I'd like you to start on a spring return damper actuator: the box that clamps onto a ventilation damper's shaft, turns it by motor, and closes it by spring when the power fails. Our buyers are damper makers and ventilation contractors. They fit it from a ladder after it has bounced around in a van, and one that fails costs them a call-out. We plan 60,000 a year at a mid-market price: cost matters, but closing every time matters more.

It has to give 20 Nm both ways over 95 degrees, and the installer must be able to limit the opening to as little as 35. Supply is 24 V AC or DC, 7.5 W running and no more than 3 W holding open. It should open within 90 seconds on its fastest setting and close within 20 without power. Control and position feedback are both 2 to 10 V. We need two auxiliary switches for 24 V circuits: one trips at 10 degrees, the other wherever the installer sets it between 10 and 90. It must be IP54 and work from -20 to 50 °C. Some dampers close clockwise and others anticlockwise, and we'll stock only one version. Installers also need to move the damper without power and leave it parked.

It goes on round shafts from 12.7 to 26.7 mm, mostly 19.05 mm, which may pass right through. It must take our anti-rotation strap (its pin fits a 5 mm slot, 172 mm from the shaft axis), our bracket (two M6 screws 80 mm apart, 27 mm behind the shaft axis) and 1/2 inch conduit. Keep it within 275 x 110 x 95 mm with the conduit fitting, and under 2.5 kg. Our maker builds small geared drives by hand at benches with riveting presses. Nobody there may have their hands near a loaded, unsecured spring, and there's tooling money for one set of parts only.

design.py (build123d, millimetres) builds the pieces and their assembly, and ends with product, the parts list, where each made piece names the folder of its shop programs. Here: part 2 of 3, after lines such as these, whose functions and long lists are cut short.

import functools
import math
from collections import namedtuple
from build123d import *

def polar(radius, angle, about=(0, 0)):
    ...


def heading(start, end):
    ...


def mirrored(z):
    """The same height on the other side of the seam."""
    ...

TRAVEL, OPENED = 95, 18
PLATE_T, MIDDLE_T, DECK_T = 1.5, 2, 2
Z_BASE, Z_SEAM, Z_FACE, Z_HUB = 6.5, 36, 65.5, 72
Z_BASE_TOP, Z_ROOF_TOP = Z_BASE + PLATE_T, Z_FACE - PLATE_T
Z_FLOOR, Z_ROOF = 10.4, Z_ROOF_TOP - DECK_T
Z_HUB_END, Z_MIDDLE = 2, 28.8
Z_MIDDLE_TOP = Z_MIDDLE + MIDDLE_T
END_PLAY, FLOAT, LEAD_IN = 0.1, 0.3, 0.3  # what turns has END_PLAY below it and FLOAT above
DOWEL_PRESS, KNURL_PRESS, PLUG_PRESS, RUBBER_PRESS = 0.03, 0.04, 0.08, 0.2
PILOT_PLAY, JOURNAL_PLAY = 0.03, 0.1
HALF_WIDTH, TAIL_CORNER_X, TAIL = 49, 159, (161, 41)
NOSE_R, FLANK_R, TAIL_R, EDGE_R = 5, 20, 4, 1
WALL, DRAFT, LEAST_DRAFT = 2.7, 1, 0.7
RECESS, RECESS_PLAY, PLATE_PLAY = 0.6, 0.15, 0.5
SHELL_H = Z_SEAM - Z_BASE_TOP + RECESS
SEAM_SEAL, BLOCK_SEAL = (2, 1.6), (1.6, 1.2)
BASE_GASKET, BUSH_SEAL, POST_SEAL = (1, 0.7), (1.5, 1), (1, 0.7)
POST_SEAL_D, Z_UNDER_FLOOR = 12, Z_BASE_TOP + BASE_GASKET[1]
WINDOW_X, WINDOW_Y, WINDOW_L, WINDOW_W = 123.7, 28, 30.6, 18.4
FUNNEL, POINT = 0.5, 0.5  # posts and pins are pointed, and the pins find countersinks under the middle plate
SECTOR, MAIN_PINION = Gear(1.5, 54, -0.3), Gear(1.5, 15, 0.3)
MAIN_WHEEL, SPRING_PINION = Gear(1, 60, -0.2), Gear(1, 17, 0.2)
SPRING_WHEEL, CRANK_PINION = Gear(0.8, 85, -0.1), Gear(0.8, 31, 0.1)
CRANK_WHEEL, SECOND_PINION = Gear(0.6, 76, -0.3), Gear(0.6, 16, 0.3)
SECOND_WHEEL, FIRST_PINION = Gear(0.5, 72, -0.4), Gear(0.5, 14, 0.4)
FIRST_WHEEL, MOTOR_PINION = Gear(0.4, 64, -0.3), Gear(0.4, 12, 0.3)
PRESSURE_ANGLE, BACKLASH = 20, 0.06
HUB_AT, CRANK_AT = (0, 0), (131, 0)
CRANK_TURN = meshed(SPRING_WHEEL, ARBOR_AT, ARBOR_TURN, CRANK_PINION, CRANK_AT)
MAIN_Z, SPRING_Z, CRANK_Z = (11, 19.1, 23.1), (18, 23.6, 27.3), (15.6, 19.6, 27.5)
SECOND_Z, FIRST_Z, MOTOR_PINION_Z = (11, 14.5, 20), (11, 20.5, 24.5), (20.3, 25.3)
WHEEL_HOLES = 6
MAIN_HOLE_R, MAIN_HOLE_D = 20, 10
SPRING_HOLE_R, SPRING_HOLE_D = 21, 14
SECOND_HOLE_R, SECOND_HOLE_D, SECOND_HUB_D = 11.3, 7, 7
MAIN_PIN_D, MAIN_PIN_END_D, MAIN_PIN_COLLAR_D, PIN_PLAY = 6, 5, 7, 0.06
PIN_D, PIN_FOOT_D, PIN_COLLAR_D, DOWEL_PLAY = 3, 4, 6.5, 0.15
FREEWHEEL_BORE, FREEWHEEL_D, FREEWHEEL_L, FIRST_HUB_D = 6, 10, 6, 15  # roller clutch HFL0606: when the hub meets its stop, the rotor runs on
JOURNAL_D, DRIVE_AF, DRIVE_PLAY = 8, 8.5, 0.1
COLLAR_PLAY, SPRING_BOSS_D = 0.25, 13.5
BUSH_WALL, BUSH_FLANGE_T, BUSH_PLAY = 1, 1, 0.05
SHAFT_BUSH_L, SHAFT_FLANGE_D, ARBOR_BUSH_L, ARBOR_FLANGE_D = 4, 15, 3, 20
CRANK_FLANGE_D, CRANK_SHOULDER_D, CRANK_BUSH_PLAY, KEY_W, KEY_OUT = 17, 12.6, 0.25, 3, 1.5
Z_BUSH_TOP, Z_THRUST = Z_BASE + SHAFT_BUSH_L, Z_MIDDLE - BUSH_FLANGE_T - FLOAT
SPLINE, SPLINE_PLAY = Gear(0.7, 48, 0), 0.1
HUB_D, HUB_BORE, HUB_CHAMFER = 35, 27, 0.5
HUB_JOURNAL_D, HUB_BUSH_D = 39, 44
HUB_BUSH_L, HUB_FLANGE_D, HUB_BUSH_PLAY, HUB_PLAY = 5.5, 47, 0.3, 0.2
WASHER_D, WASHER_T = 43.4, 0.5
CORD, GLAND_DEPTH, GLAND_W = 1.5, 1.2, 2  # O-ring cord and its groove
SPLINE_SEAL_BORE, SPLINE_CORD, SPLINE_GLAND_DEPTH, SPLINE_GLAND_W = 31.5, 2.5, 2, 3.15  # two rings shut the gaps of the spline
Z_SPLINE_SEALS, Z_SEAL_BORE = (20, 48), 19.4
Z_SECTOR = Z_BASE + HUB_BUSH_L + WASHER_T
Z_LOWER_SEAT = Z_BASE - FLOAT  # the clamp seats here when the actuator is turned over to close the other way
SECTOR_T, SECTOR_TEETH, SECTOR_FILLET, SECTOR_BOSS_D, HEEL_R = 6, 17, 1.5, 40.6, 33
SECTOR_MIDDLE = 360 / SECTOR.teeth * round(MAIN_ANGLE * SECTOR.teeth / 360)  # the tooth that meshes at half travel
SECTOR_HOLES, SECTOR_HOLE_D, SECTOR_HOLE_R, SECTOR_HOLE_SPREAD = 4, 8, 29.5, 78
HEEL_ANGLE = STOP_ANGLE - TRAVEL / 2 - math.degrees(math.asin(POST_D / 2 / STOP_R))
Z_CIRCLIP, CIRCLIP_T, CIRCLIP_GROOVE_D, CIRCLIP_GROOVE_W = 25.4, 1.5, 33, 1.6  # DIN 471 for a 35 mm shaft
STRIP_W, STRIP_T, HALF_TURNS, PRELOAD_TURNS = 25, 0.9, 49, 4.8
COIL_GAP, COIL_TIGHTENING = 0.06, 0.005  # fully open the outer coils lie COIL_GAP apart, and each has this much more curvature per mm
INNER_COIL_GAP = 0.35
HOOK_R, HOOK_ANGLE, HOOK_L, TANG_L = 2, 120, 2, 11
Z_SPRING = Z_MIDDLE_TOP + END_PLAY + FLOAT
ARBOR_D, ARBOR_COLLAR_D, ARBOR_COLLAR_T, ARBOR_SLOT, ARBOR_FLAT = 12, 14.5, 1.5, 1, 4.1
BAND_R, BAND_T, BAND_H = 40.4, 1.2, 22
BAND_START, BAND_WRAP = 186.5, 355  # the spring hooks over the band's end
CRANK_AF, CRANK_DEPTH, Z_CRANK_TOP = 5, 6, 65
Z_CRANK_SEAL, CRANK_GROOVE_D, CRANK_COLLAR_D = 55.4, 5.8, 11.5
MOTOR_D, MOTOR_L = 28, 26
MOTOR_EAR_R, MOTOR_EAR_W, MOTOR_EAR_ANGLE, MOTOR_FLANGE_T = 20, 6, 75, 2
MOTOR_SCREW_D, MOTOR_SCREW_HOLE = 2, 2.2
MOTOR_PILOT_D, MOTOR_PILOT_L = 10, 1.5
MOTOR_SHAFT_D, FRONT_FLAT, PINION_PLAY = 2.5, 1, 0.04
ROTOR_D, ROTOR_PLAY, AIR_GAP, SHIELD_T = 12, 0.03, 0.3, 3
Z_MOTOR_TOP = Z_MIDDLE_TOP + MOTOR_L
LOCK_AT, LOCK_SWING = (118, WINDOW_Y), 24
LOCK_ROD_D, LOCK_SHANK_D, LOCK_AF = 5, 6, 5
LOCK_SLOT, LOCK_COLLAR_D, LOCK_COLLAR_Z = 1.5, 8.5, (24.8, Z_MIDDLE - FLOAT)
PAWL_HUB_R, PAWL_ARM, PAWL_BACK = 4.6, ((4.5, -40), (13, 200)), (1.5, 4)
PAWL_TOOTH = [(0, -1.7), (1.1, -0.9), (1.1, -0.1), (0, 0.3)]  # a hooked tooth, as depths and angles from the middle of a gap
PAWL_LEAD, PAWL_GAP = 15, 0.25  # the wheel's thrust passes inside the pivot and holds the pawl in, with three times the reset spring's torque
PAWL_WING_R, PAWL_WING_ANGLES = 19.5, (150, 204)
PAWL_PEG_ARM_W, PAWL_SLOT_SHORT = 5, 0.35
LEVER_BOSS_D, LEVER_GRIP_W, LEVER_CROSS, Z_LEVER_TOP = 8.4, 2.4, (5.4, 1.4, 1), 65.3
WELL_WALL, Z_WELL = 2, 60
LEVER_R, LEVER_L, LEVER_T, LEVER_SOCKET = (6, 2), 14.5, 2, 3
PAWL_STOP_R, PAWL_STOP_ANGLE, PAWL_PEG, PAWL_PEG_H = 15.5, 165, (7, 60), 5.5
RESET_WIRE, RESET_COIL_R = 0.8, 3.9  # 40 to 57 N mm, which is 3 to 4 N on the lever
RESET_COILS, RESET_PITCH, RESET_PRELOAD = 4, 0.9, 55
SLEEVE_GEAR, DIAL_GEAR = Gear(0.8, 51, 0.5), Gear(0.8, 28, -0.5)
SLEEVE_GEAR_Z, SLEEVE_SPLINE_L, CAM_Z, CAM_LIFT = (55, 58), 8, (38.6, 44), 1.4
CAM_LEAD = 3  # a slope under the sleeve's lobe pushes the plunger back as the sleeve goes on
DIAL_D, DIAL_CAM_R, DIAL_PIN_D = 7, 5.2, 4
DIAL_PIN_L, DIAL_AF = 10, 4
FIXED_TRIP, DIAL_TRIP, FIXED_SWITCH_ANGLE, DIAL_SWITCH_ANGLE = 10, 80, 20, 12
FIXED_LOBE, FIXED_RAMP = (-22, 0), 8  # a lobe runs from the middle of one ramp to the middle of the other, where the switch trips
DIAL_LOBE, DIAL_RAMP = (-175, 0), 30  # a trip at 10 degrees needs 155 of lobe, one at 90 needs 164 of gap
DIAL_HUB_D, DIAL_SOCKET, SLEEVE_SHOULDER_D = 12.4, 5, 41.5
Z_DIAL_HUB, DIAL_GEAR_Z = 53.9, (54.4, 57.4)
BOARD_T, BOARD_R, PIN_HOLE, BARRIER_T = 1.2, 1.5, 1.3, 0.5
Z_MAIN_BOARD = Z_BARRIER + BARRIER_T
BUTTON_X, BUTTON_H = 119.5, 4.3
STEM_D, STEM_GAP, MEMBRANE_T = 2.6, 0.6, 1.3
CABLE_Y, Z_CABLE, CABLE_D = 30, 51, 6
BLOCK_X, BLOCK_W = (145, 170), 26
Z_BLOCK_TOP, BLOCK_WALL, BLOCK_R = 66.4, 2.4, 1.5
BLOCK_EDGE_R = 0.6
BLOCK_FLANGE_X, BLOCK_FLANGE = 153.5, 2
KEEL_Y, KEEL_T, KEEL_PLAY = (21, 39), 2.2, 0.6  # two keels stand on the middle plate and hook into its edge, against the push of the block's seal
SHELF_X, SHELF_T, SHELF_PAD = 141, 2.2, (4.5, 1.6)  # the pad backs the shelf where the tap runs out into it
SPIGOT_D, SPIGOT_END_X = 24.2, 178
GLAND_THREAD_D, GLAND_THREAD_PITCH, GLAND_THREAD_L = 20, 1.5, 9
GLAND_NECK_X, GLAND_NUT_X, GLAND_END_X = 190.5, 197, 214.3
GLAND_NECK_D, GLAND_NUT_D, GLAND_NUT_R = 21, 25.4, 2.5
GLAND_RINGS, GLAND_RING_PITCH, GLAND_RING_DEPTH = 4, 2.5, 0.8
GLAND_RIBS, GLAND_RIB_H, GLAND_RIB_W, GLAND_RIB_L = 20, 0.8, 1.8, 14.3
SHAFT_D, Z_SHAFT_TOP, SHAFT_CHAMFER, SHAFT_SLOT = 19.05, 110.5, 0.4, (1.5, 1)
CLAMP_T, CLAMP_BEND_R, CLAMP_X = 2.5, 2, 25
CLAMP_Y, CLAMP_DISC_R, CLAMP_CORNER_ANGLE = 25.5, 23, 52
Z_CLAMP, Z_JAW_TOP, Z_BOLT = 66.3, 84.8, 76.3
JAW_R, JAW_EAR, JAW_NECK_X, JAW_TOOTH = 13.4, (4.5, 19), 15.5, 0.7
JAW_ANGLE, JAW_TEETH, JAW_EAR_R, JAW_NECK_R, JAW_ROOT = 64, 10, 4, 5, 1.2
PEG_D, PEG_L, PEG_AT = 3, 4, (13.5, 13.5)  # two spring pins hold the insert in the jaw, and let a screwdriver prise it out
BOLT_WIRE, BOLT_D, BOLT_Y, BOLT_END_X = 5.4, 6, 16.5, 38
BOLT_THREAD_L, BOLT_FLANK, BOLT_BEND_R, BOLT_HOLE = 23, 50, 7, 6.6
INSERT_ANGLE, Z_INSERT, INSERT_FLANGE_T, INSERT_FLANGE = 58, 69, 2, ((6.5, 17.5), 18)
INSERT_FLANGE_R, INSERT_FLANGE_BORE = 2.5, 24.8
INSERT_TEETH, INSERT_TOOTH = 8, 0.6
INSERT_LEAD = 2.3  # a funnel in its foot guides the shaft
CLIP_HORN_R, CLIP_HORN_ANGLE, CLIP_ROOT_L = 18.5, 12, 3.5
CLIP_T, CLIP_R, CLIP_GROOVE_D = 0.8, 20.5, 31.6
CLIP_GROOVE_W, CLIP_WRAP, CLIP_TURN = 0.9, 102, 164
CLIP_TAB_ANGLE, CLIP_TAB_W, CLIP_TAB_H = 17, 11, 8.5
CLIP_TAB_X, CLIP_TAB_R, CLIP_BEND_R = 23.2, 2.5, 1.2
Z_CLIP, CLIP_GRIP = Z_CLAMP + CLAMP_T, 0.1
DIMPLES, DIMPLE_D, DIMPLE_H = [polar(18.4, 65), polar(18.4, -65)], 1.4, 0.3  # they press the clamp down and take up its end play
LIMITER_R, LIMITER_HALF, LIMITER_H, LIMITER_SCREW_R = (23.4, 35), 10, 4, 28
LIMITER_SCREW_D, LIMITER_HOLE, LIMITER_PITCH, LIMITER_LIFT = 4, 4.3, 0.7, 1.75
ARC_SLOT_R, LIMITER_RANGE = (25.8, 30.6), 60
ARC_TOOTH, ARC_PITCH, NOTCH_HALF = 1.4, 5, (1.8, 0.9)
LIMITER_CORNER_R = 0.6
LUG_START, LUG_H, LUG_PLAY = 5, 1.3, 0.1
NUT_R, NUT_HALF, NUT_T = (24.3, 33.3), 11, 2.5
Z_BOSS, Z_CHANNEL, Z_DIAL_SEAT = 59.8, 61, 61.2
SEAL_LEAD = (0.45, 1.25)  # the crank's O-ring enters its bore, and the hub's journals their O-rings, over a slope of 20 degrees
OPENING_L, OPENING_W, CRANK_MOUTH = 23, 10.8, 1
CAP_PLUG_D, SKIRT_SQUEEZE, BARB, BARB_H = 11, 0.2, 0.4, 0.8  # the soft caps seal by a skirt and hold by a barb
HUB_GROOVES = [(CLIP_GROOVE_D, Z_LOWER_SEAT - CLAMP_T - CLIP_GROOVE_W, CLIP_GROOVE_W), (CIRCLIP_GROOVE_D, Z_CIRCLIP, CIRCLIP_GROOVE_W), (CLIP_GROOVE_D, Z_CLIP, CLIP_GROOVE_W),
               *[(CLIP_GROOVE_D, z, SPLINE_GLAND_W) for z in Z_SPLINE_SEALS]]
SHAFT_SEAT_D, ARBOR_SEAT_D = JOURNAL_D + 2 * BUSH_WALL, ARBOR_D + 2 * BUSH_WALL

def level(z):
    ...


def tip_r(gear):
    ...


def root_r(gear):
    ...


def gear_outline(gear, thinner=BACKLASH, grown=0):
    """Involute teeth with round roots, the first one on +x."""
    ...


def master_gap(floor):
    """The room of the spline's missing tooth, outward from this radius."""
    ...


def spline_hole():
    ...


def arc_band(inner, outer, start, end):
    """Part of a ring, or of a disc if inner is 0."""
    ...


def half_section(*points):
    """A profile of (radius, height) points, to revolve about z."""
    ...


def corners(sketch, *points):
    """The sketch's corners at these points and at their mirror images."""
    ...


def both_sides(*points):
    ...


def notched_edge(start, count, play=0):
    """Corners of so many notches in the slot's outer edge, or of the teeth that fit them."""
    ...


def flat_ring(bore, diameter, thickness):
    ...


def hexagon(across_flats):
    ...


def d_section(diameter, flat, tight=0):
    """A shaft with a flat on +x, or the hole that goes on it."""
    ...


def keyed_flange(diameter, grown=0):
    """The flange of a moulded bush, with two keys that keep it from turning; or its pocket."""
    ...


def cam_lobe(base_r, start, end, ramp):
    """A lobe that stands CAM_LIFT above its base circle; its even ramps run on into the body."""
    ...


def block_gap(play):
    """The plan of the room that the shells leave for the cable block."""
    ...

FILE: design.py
def make_service_cover():
    """A soft membrane over the programming pads; its stem presses the button that reverses the direction."""
    rim = 2 * (RECESS_PLAY + WELL_WALL + RUBBER_PRESS)
    with BuildPart() as cover:
        with BuildSketch(level(Z_ROOF_TOP)):
            SlotOverall(WINDOW_L - rim, WINDOW_W - rim)
        extrude(amount=MEMBRANE_T)
        with BuildSketch(level(Z_ROOF_TOP)):  # the skirt
            SlotOverall(OPENING_L + 2 * SKIRT_SQUEEZE, OPENING_W + 2 * SKIRT_SQUEEZE)
        extrude(amount=-DECK_T - END_PLAY)
        with BuildSketch(level(Z_ROOF - END_PLAY)):  # the barb
            SlotOverall(OPENING_L + 2 * BARB, OPENING_W + 2 * BARB)
        extrude(amount=-BARB_H)
        chamfer(cover.faces().sort_by(Axis.Z)[0].edges(), BARB + END_PLAY)
        with BuildSketch(level(Z_ROOF_TOP)):
            SlotOverall(OPENING_L + 2 * (SKIRT_SQUEEZE - MEMBRANE_T), OPENING_W + 2 * (SKIRT_SQUEEZE - MEMBRANE_T))
        extrude(amount=-2 * DECK_T, mode=Mode.SUBTRACT)
        with BuildSketch(level(Z_ROOF_TOP)):
            with Locations((BUTTON_X - WINDOW_X, 0)):
                Circle(STEM_D / 2)
        extrude(amount=Z_ROOF_TOP - Z_MAIN_BOARD - BOARD_T - BUTTON_H - STEM_GAP, dir=(0, 0, -1), taper=DRAFT)
    return cover.part


def block_section(grown=0):
    with BuildSketch() as section:
        with Locations((CABLE_Y, (Z_SEAM + Z_BLOCK_TOP) / 2)):
            RectangleRounded(BLOCK_W + 2 * grown, Z_BLOCK_TOP - Z_SEAM + 2 * grown, BLOCK_R)
    return section.sketch


def tail_room(gap, start):
    """The room that lies so far inside the roof and the tail wall, round the cable block and from this x on."""
    slant = (TAIL[0] - TAIL_CORNER_X) / (HALF_WIDTH - TAIL[1])
    wall, front, side = TAIL[0] - WALL - gap, start - BLOCK_W, TAIL[1] + BLOCK_W
    with BuildPart() as room:
        with BuildSketch(level(Z_SEAM)) as plan:
            Polygon((front, 0), (wall, 0), (wall, TAIL[1] - WALL * slant / 2), (wall - slant * BLOCK_W, side - WALL * slant / 2), (front, side), align=None)
        extrude(amount=Z_ROOF - gap - Z_SEAM, taper=DRAFT)
        extrude(plan.sketch, -BLOCK_FLANGE)
        with Locations((start, CABLE_Y, Z_SEAM)):
            Box(2 * BLOCK_W, BLOCK_W + 2 * BLOCK_FLANGE, 4 * SHELL_H, align=(Align.MIN, Align.CENTER, Align.CENTER), mode=Mode.INTERSECT)
    return room.part


def block_shelf():
    """A ceiling in the block that runs on under the roof, and carries the upper part of the seal."""
    floor, slope = BLOCK_X[1] - BLOCK_WALL, math.tan(math.radians(DRAFT / 2))
    with BuildPart() as shelf:
        with BuildSketch(Plane.YZ.offset(floor)):
            with Locations((CABLE_Y, Z_ROOF - BLOCK_SEAL[1] - SHELF_T / 2)):
                Rectangle(BLOCK_W + 2 * (BLOCK_FLANGE + slope * (floor - BLOCK_FLANGE_X)), SHELF_T + 2 * slope * (floor - BLOCK_FLANGE_X))
        extrude(amount=floor - SHELF_X, dir=(-1, 0, 0), taper=DRAFT / 2)
        with BuildSketch(level(Z_SEAM)):
            with Locations((SHELF_X, CABLE_Y)):
                Rectangle(BLOCK_FLANGE_X - SHELF_X, 2 * BLOCK_W, align=(Align.MIN, Align.CENTER))
                Rectangle(floor - SHELF_X, BLOCK_W - BLOCK_WALL, align=(Align.MIN, Align.CENTER))
        extrude(amount=SHELL_H, mode=Mode.INTERSECT)
        with BuildSketch(Plane.YZ.offset(floor)):
            with Locations((CABLE_Y, Z_ROOF - BLOCK_SEAL[1])):
                Rectangle(BLOCK_W - BLOCK_WALL, 2 * SHELF_PAD[1])
        extrude(amount=SHELF_PAD[0], dir=(-1, 0, 0), taper=DRAFT / 2)
    return shelf.part


def make_block_seal():  # a soft frame round the cable block, under the roof and behind the tail wall
    free, fitted = BLOCK_SEAL
    outside, inside = tail_room(fitted - free, SHELF_X), tail_room(fitted, SHELF_X)
    with BuildPart() as seal:
        add(outside)
        fillet([e for e in seal.edges().group_by(Axis.Z)[-1] if e.center().X > BLOCK_FLANGE_X], EDGE_R + free - fitted)
        add(inside, mode=Mode.SUBTRACT)
        extrude(level(Z_SEAM) * block_gap(0), Z_BLOCK_TOP - Z_SEAM, dir=(0, 0, 1), mode=Mode.SUBTRACT)
    return seal.part


def make_cable_block(cored=None):
    front, back = BLOCK_X
    parting, shelf, flange = Plane.YZ.offset(BLOCK_FLANGE_X), block_shelf(), tail_room(BLOCK_SEAL[1], BLOCK_FLANGE_X)
    with BuildPart() as block:
        extrude(parting * block_section(), BLOCK_FLANGE_X - front, dir=(-1, 0, 0), taper=DRAFT / 2)
        extrude(parting * block_section(), back - BLOCK_FLANGE_X, dir=(1, 0, 0), taper=DRAFT / 2)
        fillet(block.faces().sort_by(Axis.X)[-1].edges(), BLOCK_EDGE_R)
        chamfer(block.faces().sort_by(Axis.X)[0].edges(), LEAD_IN)
        add(flange)  # it hooks behind the tail wall
        for end, bottom in ((front + LEAD_IN, Z_MIDDLE_TOP), (BLOCK_FLANGE_X + BLOCK_WALL, Z_MIDDLE)):  # the keels
            with BuildSketch(parting):
                with Locations(*[(y, bottom) for y in KEEL_Y]):
                    Rectangle(KEEL_T, Z_SEAM + BLOCK_WALL / 2 - bottom, align=(Align.CENTER, Align.MIN))
            extrude(amount=abs(end - BLOCK_FLANGE_X), dir=(math.copysign(1, end - BLOCK_FLANGE_X), 0, 0), taper=DRAFT / 2)
        with BuildSketch(Plane.YZ.offset(back)):
            with Locations((CABLE_Y, Z_CABLE)):
                Circle(SPIGOT_D / 2)
        extrude(amount=SPIGOT_END_X - back, taper=DRAFT / 2)
        with BuildSketch(Plane.YZ.offset(front)):
            with Locations((CABLE_Y, (Z_SEAM + Z_BLOCK_TOP) / 2)):
                RectangleRounded(BLOCK_W - 2 * BLOCK_WALL, Z_BLOCK_TOP - Z_SEAM - 2 * BLOCK_WALL, EDGE_R)
        extrude(amount=back - BLOCK_WALL - front, taper=DRAFT / 2, mode=Mode.SUBTRACT)
        add(shelf)
        with BuildSketch(Plane.YZ.offset(SPIGOT_END_X)):  # M20 x 1.5 for the fitting
            with Locations((CABLE_Y, Z_CABLE)):
                Circle((cored or GLAND_THREAD_D) / 2)
        extrude(amount=SPIGOT_END_X - back + BLOCK_WALL + (0 if cored else 2 * GLAND_THREAD_PITCH), dir=(-1, 0, 0), taper=DRAFT if cored else 0, mode=Mode.SUBTRACT)
    return block.part


def make_cable_gland():
    """Bought: 1/2 in conduit fitting with a ribbed gland nut; z runs away from the block."""
    neck, nut, end = (x - SPIGOT_END_X for x in (GLAND_NECK_X, GLAND_NUT_X, GLAND_END_X))
    body, waist, cap = SPIGOT_D / 2, GLAND_NECK_D / 2, GLAND_NUT_D / 2 - GLAND_RIB_H
    rings = [(body - GLAND_RING_DEPTH * (1 - abs(side)), GLAND_RING_PITCH * k + side * GLAND_RING_DEPTH) for k in range(1, GLAND_RINGS + 1) for side in (-1, 0, 1)]
    with BuildPart() as gland:
        revolve(half_section((CABLE_D, -GLAND_THREAD_L), (GLAND_THREAD_D / 2, -GLAND_THREAD_L), (GLAND_THREAD_D / 2, 0), (body, 0), *rings, (body, neck),
                             (waist, neck), (waist, nut), (cap, nut), (cap, end), (CABLE_D / 2, end), (CABLE_D / 2, nut), (CABLE_D, nut)), Axis.Z)
        fillet(gland.faces().sort_by(Axis.Z)[-1].outer_wire().edges(), GLAND_NUT_R)
        with BuildSketch(level(nut)):
            with PolarLocations(cap, GLAND_RIBS):
                Rectangle(2 * GLAND_RIB_H, GLAND_RIB_W)
        extrude(amount=GLAND_RIB_L)
    return gland.part


# Output hub

def make_hub():
    with BuildPart() as hub:
        extrude(level(Z_HUB_END) * gear_outline(SPLINE, thinner=0), Z_HUB - Z_HUB_END)
        extrude(master_gap(root_r(SPLINE)), Z_HUB, mode=Mode.SUBTRACT)
        Cylinder(HUB_BORE / 2, 3 * Z_HUB, mode=Mode.SUBTRACT)
        for diameter, start, width in HUB_GROOVES:
            revolve(half_section((diameter / 2, start), (HUB_D, start), (HUB_D, start + width), (diameter / 2, start + width)), Axis.Z, mode=Mode.SUBTRACT)
        for end, way in ((Z_HUB_END, 1), (Z_HUB, -1)):
            revolve(half_section((HUB_D / 2 - HUB_CHAMFER, end), (HUB_D / 2 + 1, end), (HUB_D / 2 + 1, end + way * (HUB_CHAMFER + 1))), Axis.Z, mode=Mode.SUBTRACT)
            revolve(half_section((HUB_BORE / 2 + HUB_CHAMFER, end), (HUB_BORE / 2 - 1, end), (HUB_BORE / 2 - 1, end + way * (HUB_CHAMFER + 1))), Axis.Z, mode=Mode.SUBTRACT)
    return hub.part


def journal_lead(end, way):
    """The corner that comes off a journal's end, so that it slides into the O-ring of its bush."""
    journal = HUB_JOURNAL_D / 2
    return half_section((journal - SEAL_LEAD[0], end), (journal, end), (journal, end + way * SEAL_LEAD[1]))


def make_sector(stock=0):
    toothed = [SECTOR_MIDDLE + side * SECTOR_TEETH * 180 / SECTOR.teeth for side in (-1, 1)]
    with BuildPart() as sector:
        with BuildSketch(level(Z_SECTOR)) as plan:
            add(gear_outline(SECTOR, 2 * BACKLASH))
            add(arc_band(0, tip_r(SECTOR) + 1, *toothed), mode=Mode.INTERSECT)
            add(arc_band(0, HEEL_R, -HEEL_ANGLE, HEEL_ANGLE))
            Circle(WASHER_D / 2)
            fillet(corners(plan, *[polar(HEEL_R, end) for end in toothed], polar(WASHER_D / 2, HEEL_ANGLE)), SECTOR_FILLET)
            with PolarLocations(SECTOR_HOLE_R, SECTOR_HOLES, start_angle=SECTOR_MIDDLE - SECTOR_HOLE_SPREAD / 2, angular_range=SECTOR_HOLE_SPREAD, endpoint=True):
                Circle(SECTOR_HOLE_D / 2, mode=Mode.SUBTRACT)
        extrude(amount=SECTOR_T)
        with BuildSketch(level(Z_SECTOR)):
            Circle(HUB_JOURNAL_D / 2 + stock)
        extrude(amount=Z_LOWER_SEAT - Z_SECTOR)
        if not stock:  # the lead-in is ground with the journal
            revolve(journal_lead(Z_LOWER_SEAT, 1), Axis.Z, mode=Mode.SUBTRACT)
        with BuildSketch(level(Z_SECTOR + SECTOR_T)):
            Circle(SECTOR_BOSS_D / 2)
        extrude(amount=Z_CIRCLIP - Z_SECTOR - SECTOR_T)
        extrude(spline_hole(), Z_HUB, mode=Mode.SUBTRACT)
        bore = CLIP_GROOVE_D / 2 + SPLINE_GLAND_DEPTH
        revolve(half_section((0, Z_SEAL_BORE), (bore, Z_SEAL_BORE), (bore, Z_CIRCLIP - LEAD_IN), (bore + LEAD_IN, Z_CIRCLIP), (0, Z_CIRCLIP)), Axis.Z, mode=Mode.SUBTRACT)
    return sector.part


def make_cam_sleeve():  # upper journal, cam of the fixed switch and gear of the dial
    bottom, top = Z_CIRCLIP + CIRCLIP_GROOVE_W, Z_CLAMP - END_PLAY
    shoulder = Z_FACE - HUB_BUSH_L - WASHER_T - END_PLAY - FLOAT
    slope = math.tan(math.radians(LEAST_DRAFT))
    cam_r = HUB_JOURNAL_D / 2 + slope * (SLEEVE_GEAR_Z[0] - sum(CAM_Z) / 2)
    bore = HUB_D / 2 + 2 * SPLINE_PLAY
    mouth = bore + slope * (top - SLEEVE_SPLINE_L - bottom)
    trip = FIXED_SWITCH_ANGLE - TRAVEL / 2 + FIXED_TRIP
    with BuildPart() as sleeve:
        extrude(level(SLEEVE_GEAR_Z[0]) * gear_outline(SLEEVE_GEAR, 2 * BACKLASH), SLEEVE_GEAR_Z[1] - SLEEVE_GEAR_Z[0])
        for radius, end in ((SLEEVE_SHOULDER_D / 2, shoulder), (HUB_JOURNAL_D / 2, top)):
            with BuildSketch(level(SLEEVE_GEAR_Z[1])):
                Circle(radius)
            extrude(amount=end - SLEEVE_GEAR_Z[1])
        revolve(journal_lead(top, -1), Axis.Z, mode=Mode.SUBTRACT)
        with BuildSketch(level(SLEEVE_GEAR_Z[0])):
            Circle(cam_r)
        extrude(amount=SLEEVE_GEAR_Z[0] - bottom, dir=(0, 0, -1), taper=LEAST_DRAFT)
        extrude(level(SLEEVE_GEAR_Z[1]) * cam_lobe(cam_r, trip + FIXED_LOBE[0], trip + FIXED_LOBE[1], FIXED_RAMP), SLEEVE_GEAR_Z[1] - CAM_Z[0] + CAM_LEAD, dir=(0, 0, -1), taper=LEAST_DRAFT)
        foot, crest = HUB_JOURNAL_D / 2 + FLOAT, cam_r + CAM_LIFT
        revolve(half_section((foot, CAM_Z[0] - CAM_LEAD), (crest, CAM_Z[0] - CAM_LEAD), (crest, CAM_Z[0])), Axis.Z, mode=Mode.SUBTRACT)
        revolve(half_section((0, bottom), (mouth + LEAD_IN, bottom), (mouth, bottom + LEAD_IN), (bore, top - SLEEVE_SPLINE_L), (0, top - SLEEVE_SPLINE_L)), Axis.Z, mode=Mode.SUBTRACT)
        extrude(level(top - SLEEVE_SPLINE_L) * spline_hole(), SLEEVE_SPLINE_L, mode=Mode.SUBTRACT)
    return sleeve.part


def make_hub_bush():  # greased; z = 0 is the outer face of the plate; the flange is trapped between plate and shell
    bore, seal, outer = (HUB_JOURNAL_D + HUB_BUSH_PLAY) / 2, HUB_JOURNAL_D / 2 + GLAND_DEPTH, (HUB_BUSH_D - HUB_PLAY) / 2
    with BuildPart() as bush:
        revolve(half_section((bore, 0), (outer - LEAD_IN, 0), (outer, LEAD_IN), (outer, HUB_BUSH_L - LEAD_IN), (outer - LEAD_IN, HUB_BUSH_L), (seal, HUB_BUSH_L),
                             (seal, HUB_BUSH_L - GLAND_W), (bore + LEAD_IN, HUB_BUSH_L - GLAND_W), (bore, HUB_BUSH_L - GLAND_W - LEAD_IN)), Axis.Z)
        with BuildSketch(level(PLATE_T)):
            add(keyed_flange(HUB_FLANGE_D))
            Circle(seal, mode=Mode.SUBTRACT)
        extrude(amount=BUSH_FLANGE_T)
    return bush.part


def make_thrust_washer():
    return flat_ring(HUB_JOURNAL_D + 2 * HUB_PLAY, WASHER_D, WASHER_T)


# Shaft clamp

def jaw_outline():
    """The upper leg of the clamp: two ears, and a toothed seat for the insert or a 26.7 mm shaft."""
    ear_x, ear_y = JAW_EAR
    bend = CLAMP_X - CLAMP_T - CLAMP_BEND_R
    teeth = [polar(JAW_R + JAW_TOOTH * (k % 2), JAW_ANGLE * (1 - k / JAW_TEETH)) for k in range(JAW_TEETH)]
    side = [(bend, CLAMP_Y), (bend - JAW_ROOT, CLAMP_Y), (JAW_NECK_X, ear_y), (ear_x, ear_y), (ear_x, JAW_R), *teeth]
    with BuildSketch() as jaw:
        with BuildLine():
            Polyline(*side, (JAW_R, 0), *both_sides(*side)[len(side):], close=True)
        make_face()
        fillet(corners(jaw, side[3]), JAW_EAR_R)
        fillet(corners(jaw, side[2]), JAW_NECK_R)
        fillet(corners(jaw, side[1]), JAW_ROOT)
    return jaw.sketch


def foot_outline():
    """The lower leg of the clamp; its corner points at the scale and meets the limiter."""
    bend = CLAMP_X - CLAMP_T - CLAMP_BEND_R
    corner = (CLAMP_Y / math.tan(math.radians(CLAMP_CORNER_ANGLE)), CLAMP_Y)
    with BuildSketch() as foot:
        with BuildLine():
            edge = Polyline(*both_sides(polar(CLAMP_DISC_R, CLAMP_CORNER_ANGLE), corner, (bend, CLAMP_Y)))
            ThreePointArc(edge @ 0, (-CLAMP_DISC_R, 0), edge @ 1)
        make_face()
    return foot.sketch


def make_clamp_body():
    bend = CLAMP_X - CLAMP_T - CLAMP_BEND_R
    with BuildPart() as clamp:
        with BuildSketch(Plane.XZ):
            with Locations((0, (Z_CLAMP + Z_JAW_TOP) / 2)):
                RectangleRounded(2 * CLAMP_X, Z_JAW_TOP - Z_CLAMP, CLAMP_BEND_R + CLAMP_T)
                RectangleRounded(2 * (CLAMP_X - CLAMP_T), Z_JAW_TOP - Z_CLAMP - 2 * CLAMP_T, CLAMP_BEND_R, mode=Mode.SUBTRACT)
        extrude(amount=CLAMP_Y, both=True)
        split(bisect_by=Plane.YZ.offset(bend))
        extrude(level(Z_CLAMP) * foot_outline(), CLAMP_T, dir=(0, 0, 1))
        extrude(level(Z_JAW_TOP) * jaw_outline(), CLAMP_T, dir=(0, 0, -1))
        extrude(level(Z_CLAMP) * spline_hole(), CLAMP_T, mode=Mode.SUBTRACT)
        with BuildSketch(Plane.YZ.offset(CLAMP_X)):
            with Locations((BOLT_Y, Z_BOLT), (-BOLT_Y, Z_BOLT)):
                Circle(BOLT_HOLE / 2)
        extrude(amount=-CLAMP_T - CLAMP_BEND_R, mode=Mode.SUBTRACT)
        with BuildSketch(level(Z_JAW_TOP)):
            with Locations(*both_sides(PEG_AT)):
                Circle(PEG_D / 2)
        extrude(amount=-CLAMP_T, mode=Mode.SUBTRACT)
    return clamp.part


def bolt_corners():
    """The V-bolt's centre line: both flanks lie on the shaft."""
    apex = -(SHAFT_D + BOLT_WIRE) / 2 / math.sin(math.radians(BOLT_FLANK))
    knee = apex + BOLT_Y / math.tan(math.radians(BOLT_FLANK))
    return [(x, y, Z_BOLT) for x, y in ((BOLT_END_X, BOLT_Y), (knee, BOLT_Y), (apex, 0), (knee, -BOLT_Y), (BOLT_END_X, -BOLT_Y))]


def make_v_bolt():
    """It beds round the shaft when its nuts are first tightened; the teeth of the insert carry most of the torque."""
    with BuildPart() as bolt:
        with BuildLine() as path:
            FilletPolyline(*bolt_corners(), radius=BOLT_BEND_R)
        with BuildSketch(Plane.YZ.offset(BOLT_END_X)):
            with Locations((BOLT_Y, Z_BOLT)):
                Circle(BOLT_WIRE / 2)
        sweep(path=path.line)
        with BuildSketch(Plane.YZ.offset(BOLT_END_X)):  # rolled M6 threads
            with Locations((BOLT_Y, Z_BOLT), (-BOLT_Y, Z_BOLT)):
                Circle(BOLT_D / 2)
        extrude(amount=-BOLT_THREAD_L)
    return bolt.part


def make_centring_insert():
    (near, far), half = INSERT_FLANGE
    bite = [polar(SHAFT_D / 2 + INSERT_TOOTH * (k % 2), INSERT_ANGLE * (1 - k / INSERT_TEETH)) for k in range(2 * INSERT_TEETH + 1)]
    with BuildSketch() as crescent:
        with BuildLine():
            back = CenterArc((0, 0), JAW_R, -INSERT_ANGLE, 2 * INSERT_ANGLE)
            Polyline(back @ 1, *bite, back @ 0)
        make_face()
    with BuildSketch() as wings:
        with Locations(((near + far) / 2, 0)):
            RectangleRounded(far - near, 2 * half, INSERT_FLANGE_R)
        Circle(INSERT_FLANGE_BORE / 2, mode=Mode.SUBTRACT)
    with BuildPart() as insert:
        extrude(level(Z_INSERT) * crescent.sketch, Z_JAW_TOP + INSERT_FLANGE_T - Z_INSERT, dir=(0, 0, 1))
        extrude(level(Z_JAW_TOP) * wings.sketch, INSERT_FLANGE_T, dir=(0, 0, 1))
        with BuildSketch(level(Z_JAW_TOP)):
            with Locations(*both_sides(PEG_AT)):
                Circle(PEG_D / 2)
        extrude(amount=INSERT_FLANGE_T, mode=Mode.SUBTRACT)
        with Locations((0, 0, Z_INSERT)):
            Cone(SHAFT_D / 2 + INSERT_LEAD, SHAFT_D / 2 - LEAD_IN, INSERT_LEAD + LEAD_IN, align=(Align.CENTER, Align.CENTER, Align.MIN), mode=Mode.SUBTRACT)
    return insert.part


def clip_ring():
    """The flat of the clip as far as its bends; its horns have a lead-in for the hub."""
    bore, bend = CLIP_GROOVE_D / 2 - CLIP_GRIP, CLIP_TAB_X - CLIP_T - CLIP_BEND_R
    with BuildSketch() as ring:
        with BuildLine():
            inner = CenterArc((0, 0), bore, -CLIP_WRAP, 2 * CLIP_WRAP)
            outer = CenterArc((0, 0), CLIP_R, -CLIP_WRAP - CLIP_HORN_ANGLE, 2 * (CLIP_WRAP + CLIP_HORN_ANGLE))
            for end, side in ((0, -1), (1, 1)):
                Polyline(inner @ end, polar(CLIP_HORN_R, side * (CLIP_WRAP + CLIP_HORN_ANGLE)), outer @ end)
        make_face()
        for side in (1, -1):
            with Locations(Rot(0, 0, side * CLIP_TAB_ANGLE) * Pos(bend, 0)):
                Rectangle(CLIP_ROOT_L, CLIP_TAB_W, align=(Align.MAX, Align.CENTER))
    return ring.sketch


def make_retaining_clip():
    bend = CLIP_TAB_X - CLIP_T - CLIP_BEND_R
    with BuildPart() as tab:
        with BuildSketch(Plane.XZ):
            with Locations((0, CLIP_TAB_H)):
                RectangleRounded(2 * CLIP_TAB_X, 2 * CLIP_TAB_H, CLIP_BEND_R + CLIP_T)
                RectangleRounded(2 * (CLIP_TAB_X - CLIP_T), 2 * (CLIP_TAB_H - CLIP_T), CLIP_BEND_R, mode=Mode.SUBTRACT)
        extrude(amount=CLIP_TAB_W / 2, both=True)
        split(bisect_by=Plane.YZ.offset(bend))
        split(bisect_by=level(CLIP_TAB_H), keep=Keep.BOTTOM)
        fillet(tab.edges().group_by(Axis.Z)[-1].filter_by(Axis.X), CLIP_TAB_R)
    with BuildPart() as clip:
        extrude(clip_ring(), CLIP_T, dir=(0, 0, 1))
        with Locations(Rot(0, 0, CLIP_TAB_ANGLE), Rot(0, 0, -CLIP_TAB_ANGLE)):
            add(tab.part)
        for z, mode in ((0, Mode.ADD), (CLIP_T, Mode.SUBTRACT)):
            with Locations(*[(*place, z) for place in DIMPLES]):
                Cone(DIMPLE_D / 2, DIMPLE_D / 2 + DIMPLE_H, DIMPLE_H, align=(Align.CENTER, Align.CENTER, Align.MAX), mode=mode)
    return clip.part


def make_limiter():
    inner, teeth = ARC_SLOT_R[0] + LUG_PLAY, notched_edge(0, LIMITER_HALF // ARC_PITCH, LUG_PLAY)
    end = heading((0, 0), teeth[-1])
    with BuildPart() as limiter:
        with BuildSketch(level(Z_FACE)) as block:
            add(arc_band(*LIMITER_R, -LIMITER_HALF, LIMITER_HALF))
            fillet(block.vertices(), LIMITER_CORNER_R)
            with Locations((LIMITER_SCREW_R, 0)):
                Circle(LIMITER_HOLE / 2, mode=Mode.SUBTRACT)
        extrude(amount=LIMITER_H)
        with BuildSketch(level(Z_FACE)):  # two lugs, each with two teeth that lie flank to flank in the notches
            with BuildLine():
                Polyline(polar(inner, end), polar(inner, LUG_START), polar(LIMITER_SCREW_R + ARC_TOOTH, LUG_START), *teeth, close=True)
            make_face()
            mirror(about=Plane.XZ)
        extrude(amount=LUG_H, dir=(0, 0, -1))
    return limiter.part


def make_limiter_nut():
    with BuildPart() as nut:
        with BuildSketch(level(Z_ROOF_TOP - NUT_T)) as blank:
            add(arc_band(*NUT_R, -NUT_HALF, NUT_HALF))
            fillet(blank.vertices(), NUT_T / 2)
            with Locations((LIMITER_SCREW_R, 0)):
                Circle(LIMITER_SCREW_D / 2, mode=Mode.SUBTRACT)
        extrude(amount=NUT_T)
    return nut.part


def make_damper_shaft():
    """The customer's 3/4 in shaft; its slot shows how the blade stands."""
    with BuildPart() as shaft:
        Cylinder(SHAFT_D / 2, Z_SHAFT_TOP, align=(Align.CENTER, Align.CENTER, Align.MIN))
        chamfer(shaft.edges().filter_by(GeomType.CIRCLE), SHAFT_CHAMFER)
        with BuildSketch(level(Z_SHAFT_TOP)):
            Rectangle(2 * SHAFT_D, SHAFT_SLOT[0])
        extrude(amount=-SHAFT_SLOT[1], mode=Mode.SUBTRACT)
    return shaft.part


# Gear train

def make_main_cluster(stock=0):
    bottom, step, top = MAIN_Z
    with BuildPart() as cluster:
        with BuildSketch(level(step)):
            add(gear_outline(MAIN_WHEEL))
            with PolarLocations(MAIN_HOLE_R, WHEEL_HOLES):
                Circle(MAIN_HOLE_D / 2, mode=Mode.SUBTRACT)
        extrude(amount=top - step)
        extrude(level(bottom) * gear_outline(MAIN_PINION), step - bottom)
        Cylinder(MAIN_PIN_D / 2 - stock, 3 * top, mode=Mode.SUBTRACT)
    return cluster.part


def main_pin_profile(stock=0):
    """Both ends are pressed into the plates."""
    end, journal, collar = (MAIN_PIN_END_D + DOWEL_PRESS) / 2 + stock, (MAIN_PIN_D - PIN_PLAY) / 2 + stock, MAIN_PIN_COLLAR_D / 2
    shoulder = MAIN_Z[2] + FLOAT
    return [(0, Z_BASE), (end - LEAD_IN, Z_BASE), (end, Z_BASE + LEAD_IN), (end, Z_BASE_TOP), (journal, Z_BASE_TOP), (journal, shoulder), (collar, shoulder),
            (collar, Z_MIDDLE), (end, Z_MIDDLE), (end, Z_MIDDLE_TOP - LEAD_IN), (end - LEAD_IN, Z_MIDDLE_TOP), (0, Z_MIDDLE_TOP)]


def make_main_pin():
    with BuildPart() as pin:
        revolve(half_section(*main_pin_profile()), Axis.Z)
    return pin.part

def gear_pin_profile(stock=0):
    """Its foot is pressed into the base plate; the collar sets it square, and carries the gear."""
    foot, collar, journal, shoulder = (PIN_FOOT_D + DOWEL_PRESS) / 2 + stock, PIN_COLLAR_D / 2, (PIN_D - PIN_PLAY) / 2 + stock, SECOND_Z[0] - END_PLAY
    return [(0, Z_BASE), (foot - LEAD_IN, Z_BASE), (foot, Z_BASE + LEAD_IN), (foot, Z_BASE_TOP), (collar, Z_BASE_TOP), (collar, shoulder), (journal, shoulder),
            (journal, Z_MIDDLE_TOP - POINT), (journal - POINT, Z_MIDDLE_TOP), (0, Z_MIDDLE_TOP)]


def make_gear_pin():
    with BuildPart() as pin:
        revolve(half_section(*gear_pin_profile()), Axis.Z)
    return pin.part


def make_spring_cluster():
    bottom, step, top = SPRING_Z
    with BuildPart() as cluster:
        with BuildSketch(level(step)):
            add(gear_outline(SPRING_WHEEL))
            with PolarLocations(SPRING_HOLE_R, WHEEL_HOLES):
                Circle(SPRING_HOLE_D / 2, mode=Mode.SUBTRACT)
        extrude(amount=top - step)
        extrude(level(bottom) * gear_outline(SPRING_PINION), step - bottom)
        with BuildSketch(level(bottom)):
            Circle(SPRING_BOSS_D / 2)
        extrude(amount=Z_BUSH_TOP + END_PLAY - bottom)
        with BuildSketch(level(Z_THRUST)):
            Circle(ARBOR_COLLAR_D / 2 + COLLAR_PLAY)
        extrude(amount=-ARBOR_COLLAR_T, mode=Mode.SUBTRACT)
        extrude(hexagon(DRIVE_AF + DRIVE_PLAY), top, mode=Mode.SUBTRACT)
    return cluster.part


def arbor_profile():
    journal, drive, collar, core = (JOURNAL_D - JOURNAL_PLAY) / 2, DRIVE_AF / math.sqrt(3), ARBOR_COLLAR_D / 2, (ARBOR_D - JOURNAL_PLAY) / 2
    foot, start, under, over, top = Z_BASE + END_PLAY + FLOAT, Z_BUSH_TOP + END_PLAY, Z_THRUST - ARBOR_COLLAR_T, Z_THRUST, Z_SPRING + STRIP_W
    return [(0, foot), (journal - LEAD_IN, foot), (journal, foot + LEAD_IN), (journal, start), (drive, start), (drive, under), (collar, under),
            (collar, over), (core, over), (core, top - LEAD_IN), (core - LEAD_IN, top), (0, top)]


def flats(section, start, end):
    """What has to go from a round shank to leave this section between two heights."""
    with BuildPart() as scrap:
        with BuildSketch(level(start)):
            Circle(ARBOR_D)
            add(section, mode=Mode.SUBTRACT)
        extrude(amount=end - start)
    return scrap.part


def make_arbor():
    with BuildPart() as arbor:
        revolve(half_section(*arbor_profile()), Axis.Z)
        add(flats(hexagon(DRIVE_AF), Z_BUSH_TOP + END_PLAY, Z_THRUST - ARBOR_COLLAR_T), mode=Mode.SUBTRACT)
        with BuildSketch(level(Z_SPRING)):
            Rectangle(2 * ARBOR_D, ARBOR_SLOT)
            with Locations((ARBOR_FLAT, 0)):  # room for the strip to bend out of the slot
                Rectangle(ARBOR_D, ARBOR_D, align=(Align.MIN, Align.CENTER))
        extrude(amount=STRIP_W, mode=Mode.SUBTRACT)
    return arbor.part


def make_crank_cluster():
    bottom, step, top = CRANK_Z
    with BuildPart() as cluster:
        extrude(level(bottom) * gear_outline(CRANK_WHEEL), step - bottom)
        extrude(level(step) * gear_outline(CRANK_PINION), top - step)
        extrude(hexagon(DRIVE_AF + DRIVE_PLAY), top, mode=Mode.SUBTRACT)
    return cluster.part


def spindle_profile():
    journal, drive, collar, foot = (JOURNAL_D - JOURNAL_PLAY) / 2, DRIVE_AF / math.sqrt(3), CRANK_COLLAR_D / 2, Z_BUSH_TOP + END_PLAY
    return [(0, Z_BASE), (journal - LEAD_IN, Z_BASE), (journal, Z_BASE + LEAD_IN), (journal, foot), (collar, foot), (collar, CRANK_Z[0]), (drive, CRANK_Z[0]), (drive, CRANK_Z[2]),
            (journal, CRANK_Z[2]), (journal, Z_CRANK_TOP - LEAD_IN), (journal - LEAD_IN, Z_CRANK_TOP), (0, Z_CRANK_TOP)]


def make_crank_spindle():
    with BuildPart() as spindle:
        revolve(half_section(*spindle_profile()), Axis.Z)
        add(flats(hexagon(DRIVE_AF), CRANK_Z[0], CRANK_Z[2]), mode=Mode.SUBTRACT)
        with BuildSketch(level(Z_CRANK_SEAL)):  # O-ring groove
            Circle(JOURNAL_D)
            Circle(CRANK_GROOVE_D / 2, mode=Mode.SUBTRACT)
        extrude(amount=GLAND_W, mode=Mode.SUBTRACT)
        for start in (Z_BASE, Z_CRANK_TOP - CRANK_DEPTH):
            extrude(level(start) * hexagon(CRANK_AF + DRIVE_PLAY), CRANK_DEPTH, mode=Mode.SUBTRACT)
    return spindle.part


def make_second_cluster(stock=0):  # its hub reaches the middle plate
    bottom, step, top = SECOND_Z
    with BuildPart() as cluster:
        with BuildSketch(level(bottom)):
            add(gear_outline(SECOND_WHEEL))
            with PolarLocations(SECOND_HOLE_R, WHEEL_HOLES):
                Circle(SECOND_HOLE_D / 2, mode=Mode.SUBTRACT)
        extrude(amount=step - bottom)
        extrude(level(step) * gear_outline(SECOND_PINION), top - step)
        with BuildSketch(level(top)):
            Circle(SECOND_HUB_D / 2)
        extrude(amount=Z_MIDDLE - FLOAT - top)
        Cylinder(PIN_D / 2 - stock, 3 * Z_MIDDLE, mode=Mode.SUBTRACT)
    return cluster.part


def make_first_pinion():  # its ground shank is the inner race of the freewheel
    bottom, step = FIRST_Z[0], FIRST_Z[1] - END_PLAY
    with BuildPart() as pinion:
        extrude(level(bottom) * gear_outline(FIRST_PINION), step - bottom)
        with BuildSketch(level(step)):
            Circle(FREEWHEEL_BORE / 2)
        extrude(amount=Z_MIDDLE - FLOAT - step)
        chamfer(pinion.edges().group_by(Axis.Z)[-1], LEAD_IN)
        Cylinder((PIN_D + PILOT_PLAY) / 2, 3 * Z_MIDDLE, mode=Mode.SUBTRACT)
    return pinion.part


def make_first_wheel():  # the freewheel is pressed into its hub from below, up to a shoulder
    _, bottom, top = FIRST_Z
    seat, clear, hub, end = (FREEWHEEL_D - PLUG_PRESS) / 2, FREEWHEEL_BORE / 2 + FLOAT, FIRST_HUB_D / 2, Z_MIDDLE - FLOAT
    with BuildPart() as wheel:
        extrude(level(bottom) * gear_outline(FIRST_WHEEL), top - bottom)
        with BuildSketch(level(top)):
            Circle(hub)
        extrude(amount=end - top, taper=DRAFT)
        revolve(half_section((0, bottom), (seat + LEAD_IN, bottom), (seat, bottom + LEAD_IN), (seat, bottom + FREEWHEEL_L), (clear, bottom + FREEWHEEL_L), (clear, end), (0, end)),
                Axis.Z, mode=Mode.SUBTRACT)
    return wheel.part


def make_freewheel():
    """Bought: a drawn-cup roller clutch with its own bearings; the cup is knurled, and its rollers aren't drawn."""
    with BuildPart() as clutch:
        add(flat_ring(FREEWHEEL_BORE, FREEWHEEL_D, FREEWHEEL_L))
        chamfer(clutch.edges().filter_by(GeomType.CIRCLE).group_by(SortBy.RADIUS)[-1], LEAD_IN)
    return clutch.part


def make_motor_pinion():
    with BuildPart() as pinion:
        extrude(level(MOTOR_PINION_Z[0]) * gear_outline(MOTOR_PINION), MOTOR_PINION_Z[1] - MOTOR_PINION_Z[0])
        extrude(d_section(MOTOR_SHAFT_D, FRONT_FLAT, -PINION_PLAY), Z_MIDDLE, mode=Mode.SUBTRACT)
    return pinion.part


def make_crank_bush():  # the lower bearing of the crank spindle, with the gland of its seal; z = 0 is the outer face of the plate; its shoulder stands on the plate, and its flange sticks to the gasket
    bore, seal = (JOURNAL_D - JOURNAL_PLAY + CRANK_BUSH_PLAY) / 2, (JOURNAL_D - JOURNAL_PLAY) / 2 + GLAND_DEPTH
    with BuildPart() as bush:
        Cylinder((SHAFT_SEAT_D - JOURNAL_PLAY) / 2, PLATE_T, align=(Align.CENTER, Align.CENTER, Align.MIN))
        chamfer(bush.faces().sort_by(Axis.Z)[0].edges(), LEAD_IN / 2)
        with BuildSketch(level(PLATE_T)):
            Circle(CRANK_SHOULDER_D / 2)
        extrude(amount=BASE_GASKET[1])
        extrude(level(SHAFT_BUSH_L) * keyed_flange(CRANK_FLANGE_D), Z_BUSH_TOP - Z_UNDER_FLOOR, dir=(0, 0, -1))
        revolve(half_section((0, 0), (bore, 0), (bore, SHAFT_BUSH_L - GLAND_W + END_PLAY), (seal, SHAFT_BUSH_L - GLAND_W + END_PLAY), (seal, SHAFT_BUSH_L), (0, SHAFT_BUSH_L)),
                Axis.Z, mode=Mode.SUBTRACT)
    return bush.part


def flanged_bush(shaft, flange_d, length):
    """Bought: a flanged plain bush. z = 0 is the face of the flange that bears on the plate or the floor; the body points down."""
    bore, outer, flange, end = (shaft + BUSH_PLAY) / 2, shaft / 2 + BUSH_WALL, flange_d / 2, BUSH_FLANGE_T - length
    with BuildPart() as bush:
        revolve(half_section((bore, end), (outer - LEAD_IN, end), (outer, end + LEAD_IN), (outer, 0), (flange, 0),
                             (flange, BUSH_FLANGE_T), (bore + LEAD_IN, BUSH_FLANGE_T), (bore, BUSH_FLANGE_T - LEAD_IN)), Axis.Z)
    return bush.part


def make_shaft_bush():
    return flanged_bush(JOURNAL_D, SHAFT_FLANGE_D, SHAFT_BUSH_L)


def make_arbor_bush():
    return flanged_bush(ARBOR_D, ARBOR_FLANGE_D, ARBOR_BUSH_L)


# Spring

def coil_radii():
    """The first half turn lies on the arbor and spares the tang's bend. The others lie the further apart the more they draw in as the spring is wound."""
    radii = [(ARBOR_D - JOURNAL_PLAY + STRIP_T) / 2]
    while len(radii) < HALF_TURNS:
        pitch = max((STRIP_T + COIL_GAP) * (1 + COIL_TIGHTENING * radii[-1]) ** 3, STRIP_T + INNER_COIL_GAP)
        radii.append(radii[-1] + pitch / 2)
    return radii


def spring_path():
    """From the tang outward, as (radius, angle) bends and (0, length) straights: half turns of growing radius, then the hook."""
    first, *others = coil_radii()
    lead = math.degrees(math.asin(HOOK_R / (first - HOOK_R)))
    return [(0, TANG_L - HOOK_R), (HOOK_R, 90 + lead), (first, 180 - lead), *[(radius, 180) for radius in others], (HOOK_R, -HOOK_ANGLE), (0, HOOK_L)]


def spring_start():
    return (math.sqrt((coil_radii()[0] - HOOK_R) ** 2 - HOOK_R**2) - TANG_L + HOOK_R, 0)


def walk(start, course, path):
    """The places and courses along a path of bends and straights; each step gives its middle and its end."""
    stations = [(start, course)]
    for radius, amount in path:
        place, course = stations[-1]
        for share in (0.5, 1):
            if radius:
                side = math.copysign(90, amount)
                stations.append((polar(radius, course - side + share * amount, polar(radius, course + side, place)), course + share * amount))
            else:
                stations.append((polar(share * amount, course, place), course))
    return stations


def make_main_spring():
    path = spring_path()
    stations = walk(spring_start(), 0, path)
    with BuildPart() as spring:
        with BuildSketch(level(Z_SPRING)):
            with BuildLine():
                left, right = ([polar(STRIP_T / 2, course + side, place) for place, course in stations] for side in (90, -90))
                for edge in (left, right):
                    for k, (radius, _) in enumerate(path):
                        ThreePointArc(*edge[2 * k:2 * k + 3]) if radius else Line(edge[2 * k], edge[2 * k + 2])
                Line(left[0], right[0])
                Line(left[-1], right[-1])
            make_face()
        extrude(amount=STRIP_W, dir=(0, 0, 1))
    return spring.part


def make_spring_band():  # an open hoop round the spring; the middle plate is its floor
    with BuildPart() as band:
        extrude(level(Z_MIDDLE_TOP) * arc_band(BAND_R - BAND_T / 2, BAND_R + BAND_T / 2, BAND_START, BAND_START + BAND_WRAP), BAND_H, dir=(0, 0, 1))
    return band.part


# Motor

def make_motor_stator():
    """Bought: the case of a 28 mm brushless motor with Hall sensors, its ears along x."""
    front, pilot, case = Z_MIDDLE_TOP - MOTOR_PILOT_L, MOTOR_PILOT_D / 2, MOTOR_D / 2
    with BuildPart() as stator:
        with BuildSketch(level(Z_MIDDLE_TOP)):
            SlotCenterToCenter(2 * MOTOR_EAR_R, MOTOR_EAR_W)
            with Locations((MOTOR_EAR_R, 0), (-MOTOR_EAR_R, 0)):
                Circle(MOTOR_SCREW_HOLE / 2, mode=Mode.SUBTRACT)
        extrude(amount=MOTOR_FLANGE_T)
        revolve(half_section((0, front), (pilot - LEAD_IN, front), (pilot, front + LEAD_IN), (pilot, Z_MIDDLE_TOP),
                             (case, Z_MIDDLE_TOP), (case, Z_MOTOR_TOP - LEAD_IN), (case - LEAD_IN, Z_MOTOR_TOP), (0, Z_MOTOR_TOP)), Axis.Z)
        revolve(half_section(*rotor_profile(ROTOR_PLAY)), Axis.Z, mode=Mode.SUBTRACT)
    return stator.part


def rotor_profile(play=0):
    shaft, magnet = MOTOR_SHAFT_D / 2 + play, ROTOR_D / 2 + (AIR_GAP if play else 0)
    low, high, top = Z_MIDDLE_TOP + SHIELD_T - play, Z_MOTOR_TOP - SHIELD_T + play, Z_MOTOR_TOP - SHIELD_T / 3 + play
    return [(0, MOTOR_PINION_Z[0]), (shaft, MOTOR_PINION_Z[0]), (shaft, low), (magnet, low), (magnet, high), (shaft, high), (shaft, top), (0, top)]


def make_motor_rotor():
    with BuildPart() as rotor:
        revolve(half_section(*rotor_profile()), Axis.Z)
        add(flats(d_section(MOTOR_SHAFT_D, FRONT_FLAT), *MOTOR_PINION_Z), mode=Mode.SUBTRACT)
    return rotor.part


# Hand lock: the pawl is built as it stands when locked, rod and levers as they stand half way

def lock_rod_profile():
    """An end for each lever, the pawl's hexagon, and a collar that keeps the reset spring down and the rod under the middle plate."""
    rod, drive, shank, collar, top = LOCK_ROD_D / 2, LOCK_AF / math.sqrt(3), LOCK_SHANK_D / 2, LOCK_COLLAR_D / 2, Z_WELL + END_PLAY + LEVER_SOCKET
    (under, over), bottom = LOCK_COLLAR_Z, mirrored(top)
    return [(0, bottom), (rod - LEAD_IN, bottom), (rod, bottom + LEAD_IN), (rod, CRANK_Z[0]), (drive, CRANK_Z[0]), (drive, CRANK_Z[1]), (shank, CRANK_Z[1]),
            (shank, under), (collar, under), (collar, over), (rod, over), (rod, top - LEAD_IN), (rod - LEAD_IN, top), (0, top)]


def make_lock_rod():
    with BuildPart() as rod:
        revolve(half_section(*lock_rod_profile()), Axis.Z)
        add(flats(hexagon(LOCK_AF), *CRANK_Z[:2]), mode=Mode.SUBTRACT)
        for start in (Z_WELL + END_PLAY, mirrored(Z_WELL + END_PLAY + LEVER_SOCKET)):  # the slots that key the levers
            with BuildSketch(level(start)):
                Rectangle(2 * LOCK_ROD_D, LOCK_SLOT)
            extrude(amount=LEVER_SOCKET, mode=Mode.SUBTRACT)
    return rod.part


def make_lock_pawl():
    wheel = (CRANK_AT[0] - LOCK_AT[0], CRANK_AT[1] - LOCK_AT[1])
    step, rim, toward = 360 / CRANK_WHEEL.teeth, tip_r(CRANK_WHEEL) + PAWL_GAP, heading(CRANK_AT, LOCK_AT)
    gap = CRANK_TURN + step * (math.ceil((toward + PAWL_LEAD - CRANK_TURN) / step - 0.5) + 0.5)
    tooth = [polar(rim - depth, gap + side, wheel) for depth, side in PAWL_TOOTH]
    throat, heel = polar(rim + PAWL_BACK[0], gap - 1.5 * step, wheel), polar(rim + PAWL_BACK[1], gap + 2 * step, wheel)
    with BuildPart() as pawl:
        with BuildSketch(level(CRANK_Z[0])):
            with BuildLine():
                Polyline(polar(*PAWL_ARM[0]), throat, *tooth, heel, polar(*PAWL_ARM[1]), (0, 0), close=True)
            make_face()
            Circle(PAWL_HUB_R)
            add(arc_band(0, PAWL_WING_R, *PAWL_WING_ANGLES))
            SlotCenterPoint(polar(PAWL_PEG[0] / 2, PAWL_PEG[1]), polar(*PAWL_PEG), PAWL_PEG_ARM_W)
            with BuildLine() as swing:
                CenterArc((0, 0), PAWL_STOP_R, PAWL_STOP_ANGLE + PAWL_SLOT_SHORT, LOCK_SWING - 2 * PAWL_SLOT_SHORT)
            SlotArc(swing.line.edge(), PIN_D - PIN_PLAY + 2 * DRIVE_PLAY, mode=Mode.SUBTRACT)
            RegularPolygon((LOCK_AF + DRIVE_PLAY) / 2, 6, major_radius=False, rotation=LOCK_SWING / 2, mode=Mode.SUBTRACT)
        extrude(amount=CRANK_Z[1] - CRANK_Z[0])
        with BuildSketch(level(CRANK_Z[1])):  # the peg that the reset spring presses on
            with Locations(polar(*PAWL_PEG)):
                Circle((PIN_D - PIN_PLAY) / 2)
        extrude(amount=PAWL_PEG_H)
    return pawl.part


def reset_legs():
    """Where the spring's coil starts and how far it runs, so that its lower leg lies on the stop pin and its upper leg on the peg."""
    reach = RESET_COIL_R + (PIN_D - PIN_PLAY + RESET_WIRE) / 2
    start = PAWL_STOP_ANGLE + math.degrees(math.acos(reach / PAWL_STOP_R))
    end = PAWL_PEG[1] - LOCK_SWING - math.degrees(math.acos(reach / PAWL_PEG[0]))
    return start, 360 * RESET_COILS + end - start


def reset_line():
    start, sweep_angle = reset_legs()
    z = CRANK_Z[1] + RESET_WIRE
    coil = Edge.make_helix(RESET_PITCH, RESET_PITCH * sweep_angle / 360, RESET_COIL_R, center=(0, 0, z)).rotate(Axis.Z, start)
    lower, upper = Vector(*polar(PAWL_STOP_R + RESET_WIRE, start - 90)), Vector(*polar(PAWL_PEG[0], start + sweep_angle + 90))
    return [Edge.make_line(coil @ 0 + lower, coil @ 0), coil, Edge.make_line(coil @ 1, coil @ 1 + upper)]


def make_reset_spring():
    line = Wire(reset_line())
    with BuildPart() as spring:
        with BuildSketch(Plane(line @ 0, z_dir=line % 0)):
            Circle(RESET_WIRE / 2)
        sweep(path=line)
    return spring.part


def make_lock_lever():
    bottom, top = Z_WELL + END_PLAY, Z_LEVER_TOP
    tip = (LEVER_L, 0)
    with BuildPart() as lever:
        with BuildSketch(level(bottom)):
            flank = math.degrees(math.acos((LEVER_R[0] - LEVER_R[1]) / LEVER_L))
            with BuildLine():
                heel = CenterArc((0, 0), LEVER_R[0], flank, 360 - 2 * flank)
                nose = CenterArc(tip, LEVER_R[1], -flank, 2 * flank)
                Line(heel @ 0, nose @ 1)
                Line(heel @ 1, nose @ 0)
            make_face()
        extrude(amount=LEVER_T)
        with BuildSketch(level(bottom + LEVER_T)):
            Circle(LEVER_BOSS_D / 2)
        extrude(amount=top - bottom - LEVER_T, taper=2 * DRAFT)
        with BuildSketch(level(bottom + LEVER_T)):  # the grip
            SlotCenterPoint((LEVER_L / 2, 0), tip, LEVER_GRIP_W)
        extrude(amount=top - bottom - LEVER_T, taper=2 * DRAFT)
        with BuildSketch(level(bottom)):  # the socket grips the rod's knurl, and its web lies in the slot
            Circle((LOCK_ROD_D - KNURL_PRESS) / 2)
            Rectangle(2 * LOCK_ROD_D, LOCK_SLOT - DRIVE_PLAY, mode=Mode.SUBTRACT)
        extrude(amount=LEVER_SOCKET, mode=Mode.SUBTRACT)
        with BuildSketch(level(top)):  # the cross that the crank's handle fits
            for angle in (0, 90):
                SlotOverall(*LEVER_CROSS[:2], rotation=angle)
        extrude(amount=-LEVER_CROSS[2], mode=Mode.SUBTRACT)
    return lever.part


# Auxiliary switches

def make_dial_cam():
    ratio = SLEEVE_GEAR.teeth / DIAL_GEAR.teeth
    trip = DIAL_SWITCH_ANGLE - ratio * (DIAL_TRIP - OPENED)
    foot, shoulder, top = Z_MIDDLE_TOP + END_PLAY, Z_DIAL_HUB - END_PLAY, Z_ROOF - 2 * END_PLAY
    bore, stem, slope = DIAL_PIN_D / 2 + DOWEL_PLAY, DIAL_D / 2, math.tan(math.radians(LEAST_DRAFT))
    tip = stem - slope * (top - shoulder)
    with BuildPart() as cam:
        revolve(half_section((bore, foot), (stem + LEAD_IN, foot), (stem + 2 * LEAD_IN, CAM_Z[0]), (DIAL_CAM_R, CAM_Z[0]), (DIAL_CAM_R - slope * (shoulder - CAM_Z[0]), shoulder),
                             (stem, shoulder), (tip, top - LEAD_IN), (tip - LEAD_IN, top), (0, top), (0, shoulder), (bore - slope * (shoulder - foot), shoulder)), Axis.Z)
        extrude(level(CAM_Z[0]) * cam_lobe(DIAL_CAM_R, trip + DIAL_LOBE[0], trip + DIAL_LOBE[1], DIAL_RAMP), CAM_Z[1] - CAM_Z[0], dir=(0, 0, 1), taper=LEAST_DRAFT)
        extrude(level(Z_ROOF) * hexagon(DIAL_AF + DRIVE_PLAY), DIAL_SOCKET, dir=(0, 0, -1), taper=LEAST_DRAFT, mode=Mode.SUBTRACT)
    return cam.part


def make_dial_gear():  # a dry O-ring in its hub carries the cam along, with seven times the torque that the switch asks
    bottom, top = DIAL_GEAR_Z
    with BuildPart() as gear:
        extrude(level(bottom) * gear_outline(DIAL_GEAR, 2 * BACKLASH), top - bottom)
        with BuildSketch(level(Z_DIAL_HUB)):
            Circle(DIAL_HUB_D / 2)
        extrude(amount=Z_BOSS - FLOAT - Z_DIAL_HUB)
        with BuildSketch(level(Z_DIAL_HUB)):
            Circle(DIAL_D / 2 + GLAND_DEPTH)
        extrude(amount=GLAND_W, mode=Mode.SUBTRACT)
        Cylinder((DIAL_D + HUB_PLAY) / 2, 3 * top, mode=Mode.SUBTRACT)
    return gear.part
